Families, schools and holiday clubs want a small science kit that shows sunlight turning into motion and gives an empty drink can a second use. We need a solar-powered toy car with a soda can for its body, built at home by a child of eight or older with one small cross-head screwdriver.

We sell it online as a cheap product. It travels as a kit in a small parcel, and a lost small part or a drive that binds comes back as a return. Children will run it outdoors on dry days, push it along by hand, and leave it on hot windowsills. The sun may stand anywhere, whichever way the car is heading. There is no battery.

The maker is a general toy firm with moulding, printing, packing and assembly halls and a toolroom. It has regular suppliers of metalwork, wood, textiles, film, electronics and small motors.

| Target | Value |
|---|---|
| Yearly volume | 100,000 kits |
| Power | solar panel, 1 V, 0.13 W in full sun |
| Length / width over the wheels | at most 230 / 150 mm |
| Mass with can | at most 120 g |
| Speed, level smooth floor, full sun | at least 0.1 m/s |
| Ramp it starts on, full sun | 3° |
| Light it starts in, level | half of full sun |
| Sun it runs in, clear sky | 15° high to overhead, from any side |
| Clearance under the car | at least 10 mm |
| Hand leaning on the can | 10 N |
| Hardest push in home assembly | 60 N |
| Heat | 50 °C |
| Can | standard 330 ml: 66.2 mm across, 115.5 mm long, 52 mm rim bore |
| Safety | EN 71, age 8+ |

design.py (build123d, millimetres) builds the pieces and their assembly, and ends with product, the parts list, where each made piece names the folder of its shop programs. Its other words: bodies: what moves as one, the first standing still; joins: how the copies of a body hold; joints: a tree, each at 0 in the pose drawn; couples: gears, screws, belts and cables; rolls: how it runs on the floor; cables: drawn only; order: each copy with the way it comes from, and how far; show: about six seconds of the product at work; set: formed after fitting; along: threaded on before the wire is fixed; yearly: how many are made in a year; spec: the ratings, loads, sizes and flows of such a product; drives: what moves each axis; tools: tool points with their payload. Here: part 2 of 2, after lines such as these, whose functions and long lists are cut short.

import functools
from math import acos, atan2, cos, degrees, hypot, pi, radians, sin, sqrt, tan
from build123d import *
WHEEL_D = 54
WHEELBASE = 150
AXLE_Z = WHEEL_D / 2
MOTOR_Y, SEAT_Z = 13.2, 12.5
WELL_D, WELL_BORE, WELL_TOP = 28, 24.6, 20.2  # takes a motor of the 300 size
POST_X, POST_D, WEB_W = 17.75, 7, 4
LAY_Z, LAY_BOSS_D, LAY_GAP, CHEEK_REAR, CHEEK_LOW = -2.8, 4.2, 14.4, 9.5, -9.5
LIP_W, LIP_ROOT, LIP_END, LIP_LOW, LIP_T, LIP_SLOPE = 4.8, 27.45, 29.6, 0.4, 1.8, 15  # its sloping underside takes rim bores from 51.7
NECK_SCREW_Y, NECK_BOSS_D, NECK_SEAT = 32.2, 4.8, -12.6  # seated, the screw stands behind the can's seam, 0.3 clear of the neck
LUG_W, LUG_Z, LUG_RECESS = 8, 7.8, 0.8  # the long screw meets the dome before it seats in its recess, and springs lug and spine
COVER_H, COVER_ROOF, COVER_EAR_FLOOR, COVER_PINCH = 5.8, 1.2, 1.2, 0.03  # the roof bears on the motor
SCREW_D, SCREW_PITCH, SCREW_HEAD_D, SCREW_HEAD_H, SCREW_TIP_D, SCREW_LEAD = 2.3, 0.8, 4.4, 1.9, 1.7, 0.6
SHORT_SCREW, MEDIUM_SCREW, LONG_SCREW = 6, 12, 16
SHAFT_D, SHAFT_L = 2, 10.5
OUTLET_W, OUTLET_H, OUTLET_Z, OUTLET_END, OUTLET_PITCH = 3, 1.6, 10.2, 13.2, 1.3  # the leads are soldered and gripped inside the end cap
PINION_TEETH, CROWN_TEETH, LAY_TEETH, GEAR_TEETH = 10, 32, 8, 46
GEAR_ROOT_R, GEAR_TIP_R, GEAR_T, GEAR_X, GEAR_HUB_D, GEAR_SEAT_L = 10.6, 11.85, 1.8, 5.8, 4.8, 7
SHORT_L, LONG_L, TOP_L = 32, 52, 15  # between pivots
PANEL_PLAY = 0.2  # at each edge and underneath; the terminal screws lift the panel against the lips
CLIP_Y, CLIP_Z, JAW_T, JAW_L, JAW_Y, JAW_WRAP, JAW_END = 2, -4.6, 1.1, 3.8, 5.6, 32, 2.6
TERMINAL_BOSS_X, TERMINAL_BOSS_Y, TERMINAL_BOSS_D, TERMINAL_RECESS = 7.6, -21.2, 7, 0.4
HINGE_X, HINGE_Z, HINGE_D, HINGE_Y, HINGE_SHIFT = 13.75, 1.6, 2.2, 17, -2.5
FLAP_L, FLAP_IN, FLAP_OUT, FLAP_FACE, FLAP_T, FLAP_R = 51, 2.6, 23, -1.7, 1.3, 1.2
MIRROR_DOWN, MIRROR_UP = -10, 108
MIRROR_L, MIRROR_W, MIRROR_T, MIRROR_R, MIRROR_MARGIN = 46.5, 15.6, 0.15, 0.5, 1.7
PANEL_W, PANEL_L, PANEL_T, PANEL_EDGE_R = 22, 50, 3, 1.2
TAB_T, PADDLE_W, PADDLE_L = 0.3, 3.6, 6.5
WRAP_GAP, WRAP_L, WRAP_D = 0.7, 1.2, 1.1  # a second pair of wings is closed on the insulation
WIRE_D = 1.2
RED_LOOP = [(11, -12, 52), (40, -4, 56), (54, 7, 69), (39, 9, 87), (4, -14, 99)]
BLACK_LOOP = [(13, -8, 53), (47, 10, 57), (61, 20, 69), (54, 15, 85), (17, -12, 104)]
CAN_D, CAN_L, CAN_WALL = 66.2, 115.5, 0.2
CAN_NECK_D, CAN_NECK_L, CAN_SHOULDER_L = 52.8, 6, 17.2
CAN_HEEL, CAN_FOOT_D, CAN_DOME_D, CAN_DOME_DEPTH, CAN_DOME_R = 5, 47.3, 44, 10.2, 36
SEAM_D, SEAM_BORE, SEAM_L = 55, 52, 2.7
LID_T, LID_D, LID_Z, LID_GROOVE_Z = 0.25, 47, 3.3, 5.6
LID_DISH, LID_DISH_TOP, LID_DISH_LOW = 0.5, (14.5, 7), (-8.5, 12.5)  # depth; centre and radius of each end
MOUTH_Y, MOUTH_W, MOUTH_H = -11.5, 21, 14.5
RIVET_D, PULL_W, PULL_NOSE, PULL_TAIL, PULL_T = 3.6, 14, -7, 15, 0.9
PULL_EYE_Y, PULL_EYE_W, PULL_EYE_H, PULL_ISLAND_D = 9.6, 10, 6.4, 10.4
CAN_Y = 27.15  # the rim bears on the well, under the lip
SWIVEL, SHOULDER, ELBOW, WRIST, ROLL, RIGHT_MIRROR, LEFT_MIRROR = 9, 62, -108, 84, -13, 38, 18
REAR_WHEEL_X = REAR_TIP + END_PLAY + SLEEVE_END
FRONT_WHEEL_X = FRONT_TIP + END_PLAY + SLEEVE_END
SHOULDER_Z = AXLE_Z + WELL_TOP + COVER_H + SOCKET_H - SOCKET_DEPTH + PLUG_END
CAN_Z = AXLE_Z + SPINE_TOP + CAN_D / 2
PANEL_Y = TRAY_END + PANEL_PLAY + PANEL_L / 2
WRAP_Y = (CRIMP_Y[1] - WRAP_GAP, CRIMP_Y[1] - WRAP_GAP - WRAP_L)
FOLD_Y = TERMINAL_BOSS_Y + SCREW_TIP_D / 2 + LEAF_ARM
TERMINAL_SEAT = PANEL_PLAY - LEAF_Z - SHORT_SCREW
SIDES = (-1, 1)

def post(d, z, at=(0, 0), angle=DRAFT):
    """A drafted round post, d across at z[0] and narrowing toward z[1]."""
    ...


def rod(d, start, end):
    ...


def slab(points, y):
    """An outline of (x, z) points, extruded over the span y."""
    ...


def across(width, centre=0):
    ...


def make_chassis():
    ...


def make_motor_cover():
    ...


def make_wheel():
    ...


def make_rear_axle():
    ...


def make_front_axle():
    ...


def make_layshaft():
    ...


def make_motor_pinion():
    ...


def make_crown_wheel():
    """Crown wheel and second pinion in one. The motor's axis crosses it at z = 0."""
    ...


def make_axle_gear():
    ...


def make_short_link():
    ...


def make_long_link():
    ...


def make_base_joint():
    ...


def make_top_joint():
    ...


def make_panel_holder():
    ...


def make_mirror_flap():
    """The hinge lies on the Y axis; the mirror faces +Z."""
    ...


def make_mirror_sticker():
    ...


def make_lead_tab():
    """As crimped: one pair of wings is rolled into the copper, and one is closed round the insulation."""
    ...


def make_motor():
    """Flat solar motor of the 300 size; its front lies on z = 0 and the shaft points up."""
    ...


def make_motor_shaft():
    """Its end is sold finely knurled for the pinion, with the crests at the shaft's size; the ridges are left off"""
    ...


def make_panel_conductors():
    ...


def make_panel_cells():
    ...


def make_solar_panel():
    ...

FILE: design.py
def screw(length):
    head = SCREW_HEAD_D / 2
    with BuildPart() as part:
        with BuildSketch(Plane.XZ):
            with BuildLine():
                Polyline((head * 2 / 3, SCREW_HEAD_H), (0, SCREW_HEAD_H), (0, -length), (SCREW_TIP_D / 2, -length), (SCREW_D / 2, SCREW_LEAD - length), (SCREW_D / 2, 0), (head, 0), (head, 1))
                RadiusArc((head, 1), (head * 2 / 3, SCREW_HEAD_H), -1.2)
            make_face()
        revolve(axis=Axis.Z)
        with PolarLocations(0, 2, angular_range=180):
            add(slab([(-1.2, SCREW_HEAD_H), (-0.4, 0.6), (0.4, 0.6), (1.2, SCREW_HEAD_H)], across(0.55)), mode=Mode.SUBTRACT)  # cross recess
    return part.part


def make_short_screw():
    return screw(SHORT_SCREW)


def make_medium_screw():
    return screw(MEDIUM_SCREW)


def make_long_screw():
    return screw(LONG_SCREW)


def dome_z(r):
    """The hollow of the can's base, r from its axis."""
    return CAN_L - CAN_DOME_DEPTH + CAN_DOME_R - sqrt(CAN_DOME_R**2 - r**2)


def can_shape(inset):
    body, foot, dome, top = CAN_D / 2 - inset, CAN_FOOT_D / 2, CAN_DOME_D / 2 + inset, CAN_NECK_D / 2 - inset
    with BuildPart() as shape:
        with BuildSketch(Plane.XZ) as section:
            with BuildLine():
                Polyline((0, dome_z(0) - inset), (0, SEAM_L), (top, SEAM_L), (top, CAN_NECK_L + inset / 4), (body, CAN_SHOULDER_L + inset / 4), (body, CAN_L - CAN_HEEL - inset),
                         (foot + 2 - inset, CAN_L - CAN_HEEL + 1.2 - inset), (foot + 0.9 - inset, CAN_L - inset), (foot - 0.9 + inset, CAN_L - inset), (dome, dome_z(dome) - 1.5 * inset))
                ThreePointArc((dome, dome_z(dome) - 1.5 * inset), (dome / 2, dome_z(dome / 2) - inset), (0, dome_z(0) - inset))
            make_face()
            fillet(section.vertices().filter_by(lambda v: v.X > body - 0.01), 5 - inset)
            fillet(section.vertices().filter_by(lambda v: v.Y > CAN_L - inset - 0.01), 0.9 - inset)
        revolve(axis=Axis.Z)
    return shape.part


def make_can_body():
    with BuildPart() as body:
        add(can_shape(0))
        add(can_shape(CAN_WALL), mode=Mode.SUBTRACT)
    return body.part


def lid_dish(grow):
    with BuildSketch() as dish:
        (top, top_r), (low, low_r) = LID_DISH_TOP, LID_DISH_LOW
        rise = (low_r - top_r) / (top - low)
        run = sqrt(1 - rise**2)
        with Locations((0, top)):
            Circle(top_r + grow)
        with Locations((0, low)):
            Circle(low_r + grow)
        Polygon(*[(side * (r + grow) * run, y + (r + grow) * rise) for side, y, r in ((1, low, low_r), (1, top, top_r), (-1, top, top_r), (-1, low, low_r))], align=None)
    return dish.sketch


def make_can_lid():
    seam, bore, panel, floor = SEAM_D / 2, SEAM_BORE / 2, LID_D / 2, LID_Z + LID_DISH
    with BuildPart() as lid:
        with BuildSketch(Plane.XZ) as section:
            Polygon((0, LID_Z), (panel, LID_Z), (panel + 0.5, LID_GROOVE_Z), (bore - 1, LID_GROOVE_Z), (bore - 0.3, SEAM_L + 0.6), (bore, SEAM_L), (bore, 0), (seam, 0), (seam, SEAM_L),
                    (bore + 0.2, SEAM_L), (bore - 0.3 + LID_T, SEAM_L + 0.7), (bore - 1 + LID_T, LID_GROOVE_Z + LID_T), (panel + 0.5 - LID_T, LID_GROOVE_Z + LID_T),
                    (panel - LID_T, LID_Z + LID_T), (0, LID_Z + LID_T), align=None)
            fillet(section.vertices().filter_by(lambda v: v.Y < 0.01 or v.X > seam - 0.01), 0.5)
        revolve(axis=Axis.Z)
        with BuildSketch(Plane.XY.offset(LID_Z)):
            add(lid_dish(LID_T))
        extrude(amount=LID_DISH + LID_T)
        with BuildSketch(Plane.XY.offset(LID_Z)):
            add(lid_dish(0))
        extrude(amount=LID_DISH, taper=40, mode=Mode.SUBTRACT)
        with BuildSketch(Plane.XY.offset(LID_Z)):
            with Locations((0, MOUTH_Y)):
                Ellipse(MOUTH_W / 2, MOUTH_H / 2)
        extrude(amount=2, mode=Mode.SUBTRACT)
        add(rod(RIVET_D - 1, (0, 0, floor), (0, 0, floor - 0.4)))
        add(rod(RIVET_D, (0, 0, floor - 0.4), (0, 0, floor - 0.8)))
    return lid.part


def make_can_tab():
    with BuildPart() as tab:
        with BuildSketch() as outline:
            with Locations((0, (PULL_NOSE + PULL_TAIL) / 2)):
                RectangleRounded(PULL_W, PULL_TAIL - PULL_NOSE, PULL_W / 2 - 1.3)
            with Locations((0, PULL_EYE_Y)):
                SlotOverall(PULL_EYE_W, PULL_EYE_H, mode=Mode.SUBTRACT)
        extrude(amount=-PULL_T)
        fillet(tab.faces().sort_by(Axis.Z)[0].edges(), 0.4)
        add(post(PULL_ISLAND_D, (-PULL_T, -0.4), angle=45), mode=Mode.SUBTRACT)
        with BuildSketch():
            with BuildLine():
                path = CenterArc((0, 0), PULL_ISLAND_D / 2 - 1.4, -30, 240)
            SlotArc(path, 0.7)
            Circle((RIVET_D - 1) / 2)
        extrude(amount=-PULL_T, mode=Mode.SUBTRACT)
    return tab.part


# ---------------------------------------------------------------- where everything sits

CHASSIS = Pos(0, 0, AXLE_Z)
RIGHTWARD, LEFTWARD = Rot(0, 90, 0), Rot(0, -90, 0)
MOTOR = Pos(0, MOTOR_Y, AXLE_Z + SEAT_Z) * Rot(0, 180, 0)
LAYSHAFT = Location(Plane((0, MOTOR_Y, AXLE_Z + LAY_Z), x_dir=(0, 0, 1), z_dir=(1, 0, 0)))
MESH_SLOPE = degrees(atan2(-LAY_Z, MOTOR_Y))
AXLE_GEAR = Location(Plane((GEAR_X, 0, AXLE_Z), x_dir=(0, 1, 0), z_dir=(1, 0, 0))) * Rot(0, 0, 180 / GEAR_TEETH - MESH_SLOPE * (1 + LAY_TEETH / GEAR_TEETH))
COVER = Pos(0, MOTOR_Y, AXLE_Z + WELL_TOP)
CAN = Location(Plane((0, CAN_Y, CAN_Z), x_dir=(-1, 0, 0), z_dir=(0, 1, 0)))
NECK_SCREW = Pos(0, NECK_SCREW_Y, AXLE_Z + NECK_SEAT) * Rot(180, 0, 0)
BASE_SCREW = Pos(0, CAN_Y + dome_z(CAN_Z - AXLE_Z - LUG_Z + SCREW_TIP_D / 2) + LONG_SCREW, AXLE_Z + LUG_Z) * Rot(-90, 0, 0)

# each frame of the arm has its pivot along X and its link along Z
BASE = Pos(0, MOTOR_Y, SHOULDER_Z) * Rot(0, 0, SWIVEL)
SHORT = BASE * Rot(SHOULDER, 0, 0)
LONG = SHORT * Pos(0, 0, SHORT_L) * Rot(ELBOW, 0, 0)
TOP = LONG * Pos(0, 0, LONG_L) * Rot(WRIST, 0, 0)
T_BAR = TOP * Pos(0, 0, TOP_L)
HOLDER = T_BAR * Rot(0, ROLL, 0) * Pos(0, -CLIP_Y, -CLIP_Z)
RIGHT_FLAP = HOLDER * Pos(HINGE_X, HINGE_SHIFT, HINGE_Z) * Rot(0, -RIGHT_MIRROR, 0)
LEFT_FLAP = HOLDER * Pos(-HINGE_X, HINGE_SHIFT, HINGE_Z) * Rot(0, 0, 180) * Rot(0, -LEFT_MIRROR, 0)
RINGS_RIGHT = Location(Plane((0, 0, 0), x_dir=(0, 0, 1), z_dir=(1, 0, 0)))
RINGS_LEFT = Location(Plane((0, 0, 0), x_dir=(0, 0, 1), z_dir=(-1, 0, 0)))
PANEL = HOLDER * Pos(0, PANEL_Y, PANEL_PLAY)
STICKER = Pos(FLAP_OUT - MIRROR_MARGIN - MIRROR_W / 2, 0, FLAP_FACE)
TABS = [HOLDER * Pos(side * TERMINAL_BOSS_X, FOLD_Y, PANEL_PLAY) * Rot(0, 180, 0) for side in SIDES]

if __name__ == "__main__":
    wheel, flap, sticker, tab, short_screw = make_wheel(), make_mirror_flap(), make_mirror_sticker(), make_lead_tab(), make_short_screw()
    assembly = Compound(children=[
        CHASSIS * make_chassis(),  # Chassis-1
        COVER * make_motor_cover(),  # Motor cover-1
        MOTOR * make_motor(),  # Motor-1
        MOTOR * make_motor_shaft(),  # Motor shaft-1
        Pos(0, MOTOR_Y, AXLE_Z + SEAT_Z - SHAFT_L) * make_motor_pinion(),  # Motor pinion-1
        LAYSHAFT * make_layshaft(),  # Layshaft-1
        LAYSHAFT * make_crown_wheel(),  # Crown wheel-1
        AXLE_GEAR * make_axle_gear(),  # Axle gear-1
        Pos(0, 0, AXLE_Z) * RIGHTWARD * make_rear_axle(),  # Rear axle-1
        Pos(0, WHEELBASE, AXLE_Z) * RIGHTWARD * make_front_axle(),  # Front axle-1
        Pos(-REAR_WHEEL_X, 0, AXLE_Z) * LEFTWARD * wheel,  # Wheel-1
        Pos(REAR_WHEEL_X, 0, AXLE_Z) * Rot(90, 0, 0) * RIGHTWARD * wheel,  # Wheel-2
        Pos(-FRONT_WHEEL_X, WHEELBASE, AXLE_Z) * Rot(-90, 0, 0) * LEFTWARD * wheel,  # Wheel-3
        Pos(FRONT_WHEEL_X, WHEELBASE, AXLE_Z) * RIGHTWARD * wheel,  # Wheel-4
        BASE * Rot(180, 0, 0) * RINGS_LEFT * make_base_joint(),  # Base joint-1
        SHORT * RINGS_RIGHT * make_short_link(),  # Short link-1
        LONG * RINGS_LEFT * make_long_link(),  # Long link-1
        TOP * RINGS_RIGHT * make_top_joint(),  # Top joint-1
        HOLDER * make_panel_holder(),  # Panel holder-1
        PANEL * make_solar_panel(),  # Solar panel-1
        PANEL * make_panel_cells(),  # Panel cells-1
        PANEL * make_panel_conductors(),  # Panel conductors-1
        *[place * flap for place in (LEFT_FLAP, RIGHT_FLAP)],  # Mirror flap
        *[place * STICKER * sticker for place in (LEFT_FLAP, RIGHT_FLAP)],  # Mirror sticker
        *[place * tab for place in TABS],  # Lead tab
        *[COVER * Pos(side * POST_X, 0, COVER_EAR_FLOOR) * short_screw for side in SIDES],  # Short screw
        *[HOLDER * Pos(side * TERMINAL_BOSS_X, TERMINAL_BOSS_Y, TERMINAL_SEAT) * Rot(0, 180, 0) * short_screw for side in SIDES],  # Short screw
        NECK_SCREW * make_medium_screw(),  # Medium screw-1
        BASE_SCREW * make_long_screw(),  # Long screw-1
        CAN * make_can_body(),  # Can body-1
        CAN * make_can_lid(),  # Can lid-1
        CAN * Pos(0, 0, LID_Z + LID_DISH) * make_can_tab(),  # Can tab-1
    ])


def point(frame, x=0, y=0, z=0):
    return list((frame * Pos(x, y, z)).position)


def way(frame, x=0, y=0, z=0):
    return list((frame * Pos(x, y, z)).position - frame.position)


def pivot(name, on, moves, frame, axis, between, **more):
    return {"name": name, "type": "hinge", "on": on, "moves": moves, "at": point(frame), "axis": way(frame, *axis), "holds_by": between, **more}


def lead(side, finish, loop):
    """From the motor's outlet through the notch in the cover, in a free loop long enough for the outstretched arm, into the wings of a tab."""
    start = point(MOTOR, -side * OUTLET_PITCH / 2, -OUTLET_END, -OUTLET_Z)
    end = point(TABS[side > 0], 0, WRAP_Y[0], TAB_T + WRAP_D / 2)
    path = [start, *loop, end]
    middle = [["frame" if k < len(loop) / 2 else "holder", list(p), list((Vector(path[k + 2]) - Vector(path[k])).normalized())] for k, p in enumerate(loop)]
    return {"d": WIRE_D, "finish": finish, "through": [["frame", start, [0, -1, 0]], *middle, ["holder", end, way(HOLDER, y=1)]]}


def moulded(folder, finish="#b4b6b8 plastic", material="ABS"):
    return {"folder": folder, "material": material, "finish": finish}


def tapping_screw(length):
    return {"bought": f"pan-head tapping screw {SCREW_D}x{length}, cross recess, flat end", "material": "steel", "finish": "zinc steel",
            "threads": [{"male": True, "d": SCREW_D, "pitch": -SCREW_PITCH, "from": [0, 0, 0], "to": [0, 0, -length]}]}


MOTOR_NAME = "small brushed DC solar motor 300, 2 V, 2300 rpm, starts at 0.5 V, knurled shaft, with two leads"
PANEL_NAME = f"small solar panel 1 V 0.13 W, {PANEL_L} x {PANEL_W} x {PANEL_T}, epoxy"
CAN_NAME = "empty drink can 330 ml"

product = {
    "name": "Solar rover",
    "yearly": 100000,
    "pieces": {
        "Chassis": moulded("chassis"),
        "Motor cover": moulded("motor_cover"),
        "Wheel": moulded("wheel", "#00a040 plastic"),
        "Motor pinion": moulded("motor_pinion", "white plastic", "acetal (POM)"),
        "Crown wheel": moulded("crown_wheel", "white plastic", "acetal (POM)"),
        "Axle gear": moulded("axle_gear", "white plastic", "acetal (POM)"),
        "Base joint": moulded("base_joint"),
        "Short link": moulded("short_link"),
        "Long link": moulded("long_link"),
        "Top joint": moulded("top_joint"),
        "Panel holder": moulded("panel_holder"),
        "Mirror flap": moulded("mirror_flap"),
        "Mirror sticker": {"folder": "mirror_sticker", "material": "PET", "finish": "chrome"},  # the film comes aluminised and gummed, not plated
        "Rear axle": {"folder": "rear_axle", "material": "steel C45", "finish": "nickel"},
        "Front axle": {"folder": "front_axle", "material": "steel C45", "finish": "nickel"},
        "Layshaft": {"folder": "layshaft", "material": "steel C45", "finish": "nickel"},
        "Lead tab": {"folder": "lead_tab", "material": "brass C260", "finish": "tinned", "set": True},
        "Motor": {"bought": MOTOR_NAME, "material": "steel", "finish": "zinc steel", "grams": 19.5},
        "Motor shaft": {"bought": MOTOR_NAME, "material": "steel", "finish": "steel", "grams": 0.5},
        "Solar panel": {"bought": PANEL_NAME, "material": "fibreglass and epoxy", "finish": "#0a1c36 plastic", "grams": 4.2},
        "Panel cells": {"bought": PANEL_NAME, "material": "silicon", "finish": "#24406a plastic", "grams": 0.5},
        "Panel conductors": {"bought": PANEL_NAME, "material": "tinned copper", "finish": "tinned", "grams": 0.1},
        "Short screw": tapping_screw(SHORT_SCREW),
        "Medium screw": tapping_screw(MEDIUM_SCREW),
        "Long screw": tapping_screw(LONG_SCREW),
        "Can body": {"bought": CAN_NAME, "material": "aluminium", "finish": "#c8282a paint", "inside": "aluminium", "grams": 10},
        "Can lid": {"bought": CAN_NAME, "material": "aluminium", "finish": "aluminium", "grams": 2.7},
        "Can tab": {"bought": CAN_NAME, "material": "aluminium", "finish": "aluminium", "grams": 0.3},
    },
    "bodies": {
        "frame": ["Chassis-1"],
        "rear wheels": ["Rear axle-1", "Axle gear-1", "Wheel-1", "Wheel-2"],
        "front wheels": ["Front axle-1", "Wheel-3", "Wheel-4"],
        "crown wheel": ["Crown wheel-1"],
        "rotor": ["Motor shaft-1", "Motor pinion-1"],
        "base": ["Base joint-1"],
        "short link": ["Short link-1"],
        "long link": ["Long link-1"],
        "top joint": ["Top joint-1"],
        "holder": ["Panel holder-1", "Solar panel-1", "Panel cells-1", "Panel conductors-1", "Lead tab-1", "Lead tab-2", "Short screw-3", "Short screw-4"],
        "left flap": ["Mirror flap-1", "Mirror sticker-1"],
        "right flap": ["Mirror flap-2", "Mirror sticker-2"],
    },
    "joins": [
        ["Axle gear-1", "Rear axle-1", "press"], ["Wheel-1", "Rear axle-1", "press"], ["Wheel-2", "Rear axle-1", "press"],
        ["Wheel-3", "Front axle-1", "press"], ["Wheel-4", "Front axle-1", "press"],
        ["Motor pinion-1", "Motor shaft-1", "press"], ["Layshaft-1", "Chassis-1", "press"],
        ["Solar panel-1", "Panel holder-1", "snap"], ["Panel holder-1", "Top joint-1", "snap"],
        ["Mirror flap-1", "Panel holder-1", "snap"], ["Mirror flap-2", "Panel holder-1", "snap"],
        ["Short link-1", "Base joint-1", "snap"], ["Long link-1", "Short link-1", "snap"], ["Top joint-1", "Long link-1", "snap"],
        ["Panel cells-1", "Solar panel-1", "glue"], ["Panel conductors-1", "Solar panel-1", "glue"],  # potted by the panel's maker
        ["Mirror sticker-1", "Mirror flap-1", "glue"], ["Mirror sticker-2", "Mirror flap-2", "glue"],
    ],
    "joints": [
        {"name": "rear axle", "type": "hinge", "on": "frame", "moves": "rear wheels", "at": [0, 0, AXLE_Z], "axis": [-1, 0, 0]},
        {"name": "front axle", "type": "hinge", "on": "frame", "moves": "front wheels", "at": [0, WHEELBASE, AXLE_Z], "axis": [-1, 0, 0]},
        {"name": "layshaft", "type": "hinge", "on": "frame", "moves": "crown wheel", "at": point(LAYSHAFT), "axis": [1, 0, 0]},
        {"name": "motor", "type": "hinge", "on": "frame", "moves": "rotor", "at": point(MOTOR), "axis": [0, 0, 1]},
        # The swivel has no stop: the leads limit it to about half a turn each way
        pivot("swivel", "frame", "base", BASE, (0, 0, 1), ["Base joint-1", "Motor cover-1"], range=[-180 - SWIVEL, 180 - SWIVEL], after={"shoulder": -45}),
        pivot("shoulder", "base", "short link", SHORT, (1, 0, 0), ["Short link-1", "Base joint-1"], range=[-161, 37], after={"elbow": -ELBOW, "wrist": -WRIST, "swivel": 90 - SWIVEL}),
        # Backward the elbow's range ends where the head meets a wheel; with the head turned away it folds on to 223
        pivot("elbow", "short link", "long link", LONG, (1, 0, 0), ["Long link-1", "Short link-1"], range=[-7, 209], after={"shoulder": -45, "swivel": 90 - SWIVEL, "wrist": -104}),
        pivot("wrist", "long link", "top joint", TOP, (1, 0, 0), ["Top joint-1", "Long link-1"], range=[-200, 32], after={"elbow": 60}),
        pivot("holder roll", "top joint", "holder", T_BAR, (0, 1, 0), ["Panel holder-1", "Top joint-1"], range=[-67, 92]),
        pivot("left mirror", "holder", "left flap", LEFT_FLAP, (0, -1, 0), ["Mirror flap-1", "Panel holder-1"], range=[MIRROR_DOWN - LEFT_MIRROR, MIRROR_UP - LEFT_MIRROR]),
        pivot("right mirror", "holder", "right flap", RIGHT_FLAP, (0, -1, 0), ["Mirror flap-2", "Panel holder-1"], range=[MIRROR_DOWN - RIGHT_MIRROR, MIRROR_UP - RIGHT_MIRROR]),
    ],
    "couples": [
        {"follows": "layshaft", "drive": "rear axle", "ratio": GEAR_TEETH / LAY_TEETH, "between": ["Crown wheel-1", "Axle gear-1"]},
        {"follows": "motor", "drive": "layshaft", "ratio": CROWN_TEETH / PINION_TEETH, "between": ["Motor pinion-1", "Crown wheel-1"]},
    ],
    # At the panel's 1 V the motor stalls at 0.52 mN m and runs free at 1030 rpm; the two stages pass 80% of it.
    "drives": [{"joint": "rear axle", "by": ["Motor-1", "Motor shaft-1"], "rated": 0.004, "peak": 0.0076, "speed": 300, "brake": False}],
    "tools": [{"on": "Chassis-1", "at": [0, CAN_Y + CAN_L / 2, CAN_Z], "payload_kg": 0.013}],
    "rolls": {"along": [0, 1, 0], "wheels": [["rear axle", "Wheel-1"], ["front axle", "Wheel-3"]], "driven_by": "rear axle"},
    # One rail: the solar panel, 1 V and 0.13 A in full sun; the stalled motor takes 0.09 A.
    # Plus pad, left tab, red lead, motor, black lead, right tab, minus pad. There is no switch, driver or sensor: shade stops the car.
    # The leads (0.15 mm2) come with the motor; the maker crimps the tabs on copper and insulation.
    "cables": [lead(-1, "#d8342c plastic", RED_LOOP), lead(1, "black plastic", BLACK_LOOP)],

    "order": [
        {"put": ["Chassis-1"]},
        {"put": ["Axle gear-1"], "from": [0, 0, -1], "travel": 30},  # a jig holds each gear until its shaft is pressed through
        {"put": ["Rear axle-1"], "from": [1, 0, 0], "travel": 110},
        {"put": ["Crown wheel-1"], "path": [[0, 1.5, 0], [0, 0, -25]]},
        {"put": ["Layshaft-1"], "from": [1, 0, 0], "travel": 40},
        {"group": "motor", "steps": [{"put": ["Motor-1", "Motor shaft-1"]}, {"put": ["Motor pinion-1"], "from": [0, 0, -1], "travel": 10}]},
        {"put": ["@motor"], "from": [0, 0, 1], "travel": 25},
        {"put": ["Motor cover-1"], "from": [0, 0, 1], "travel": 15},
        {"put": ["Short screw-1", "Short screw-2"], "from": [0, 0, 1], "travel": 15},
        {"put": ["Wheel-1"], "from": [-1, 0, 0], "travel": 25},
        {"put": ["Wheel-2"], "from": [1, 0, 0], "travel": 25},
        {"put": ["Front axle-1"], "from": [1, 0, 0], "travel": 85},
        {"put": ["Wheel-3"], "from": [-1, 0, 0], "travel": 25},
        {"put": ["Wheel-4"], "from": [1, 0, 0], "travel": 25},
        {"group": "can", "steps": [{"put": ["Can body-1", "Can lid-1", "Can tab-1"]}]},
        {"put": ["@can"], "path": [[0, LIP_END - CAN_Y + 0.2, 0], [0, 0, 70]]},
        {"put": ["Medium screw-1"], "from": [0, 0, -1], "travel": 15},
        {"put": ["Long screw-1"], "from": [0, 1, 0], "travel": 20},
        {"group": "left mirror", "steps": [{"put": ["Mirror flap-1"]}, {"put": ["Mirror sticker-1"], "from": way(LEFT_FLAP, z=1), "travel": 10}]},
        {"group": "right mirror", "steps": [{"put": ["Mirror flap-2"]}, {"put": ["Mirror sticker-2"], "from": way(RIGHT_FLAP, z=1), "travel": 10}]},
        {"group": "head", "steps": [
            {"put": ["Panel holder-1"]},
            {"put": ["@left mirror"], "from": way(HOLDER, z=1), "travel": 15},
            {"put": ["@right mirror"], "from": way(HOLDER, z=1), "travel": 15},
            {"put": ["Solar panel-1", "Panel cells-1", "Panel conductors-1"], "from": way(HOLDER, y=1), "travel": 58},
            {"put": ["Lead tab-1", "Lead tab-2"], "from": way(HOLDER, y=-1), "travel": 12},
            {"put": ["Short screw-3", "Short screw-4"], "from": way(HOLDER, z=-1), "travel": 12}]},
        {"group": "arm", "steps": [
            {"put": ["Base joint-1"]},
            {"put": ["Short link-1"], "from": way(BASE, x=1), "travel": 12},
            {"put": ["Long link-1"], "from": way(BASE, x=-1), "travel": 12},
            {"put": ["Top joint-1"], "from": way(BASE, x=1), "travel": 12},
            {"put": ["@head"], "from": way(HOLDER, z=1), "travel": 15}]},
        {"put": ["@arm"], "from": [0, 0, 1], "travel": 20},
    ],
    "show": [
        {"move": {"shoulder": -40, "elbow": 45, "wrist": -25}, "seconds": 1.2},
        {"move": {"swivel": -60, "holder roll": 25}, "seconds": 1},
        {"move": {"left mirror": 42, "right mirror": 22}, "seconds": 0.8},
        {"move": {"rear axle": 720}, "seconds": 3, "steady": True},
    ],
    "spec": {"size": [None, WHEELBASE + WHEEL_D, None], "grams": 100, "volts": 1, "watts": 0.13},
}
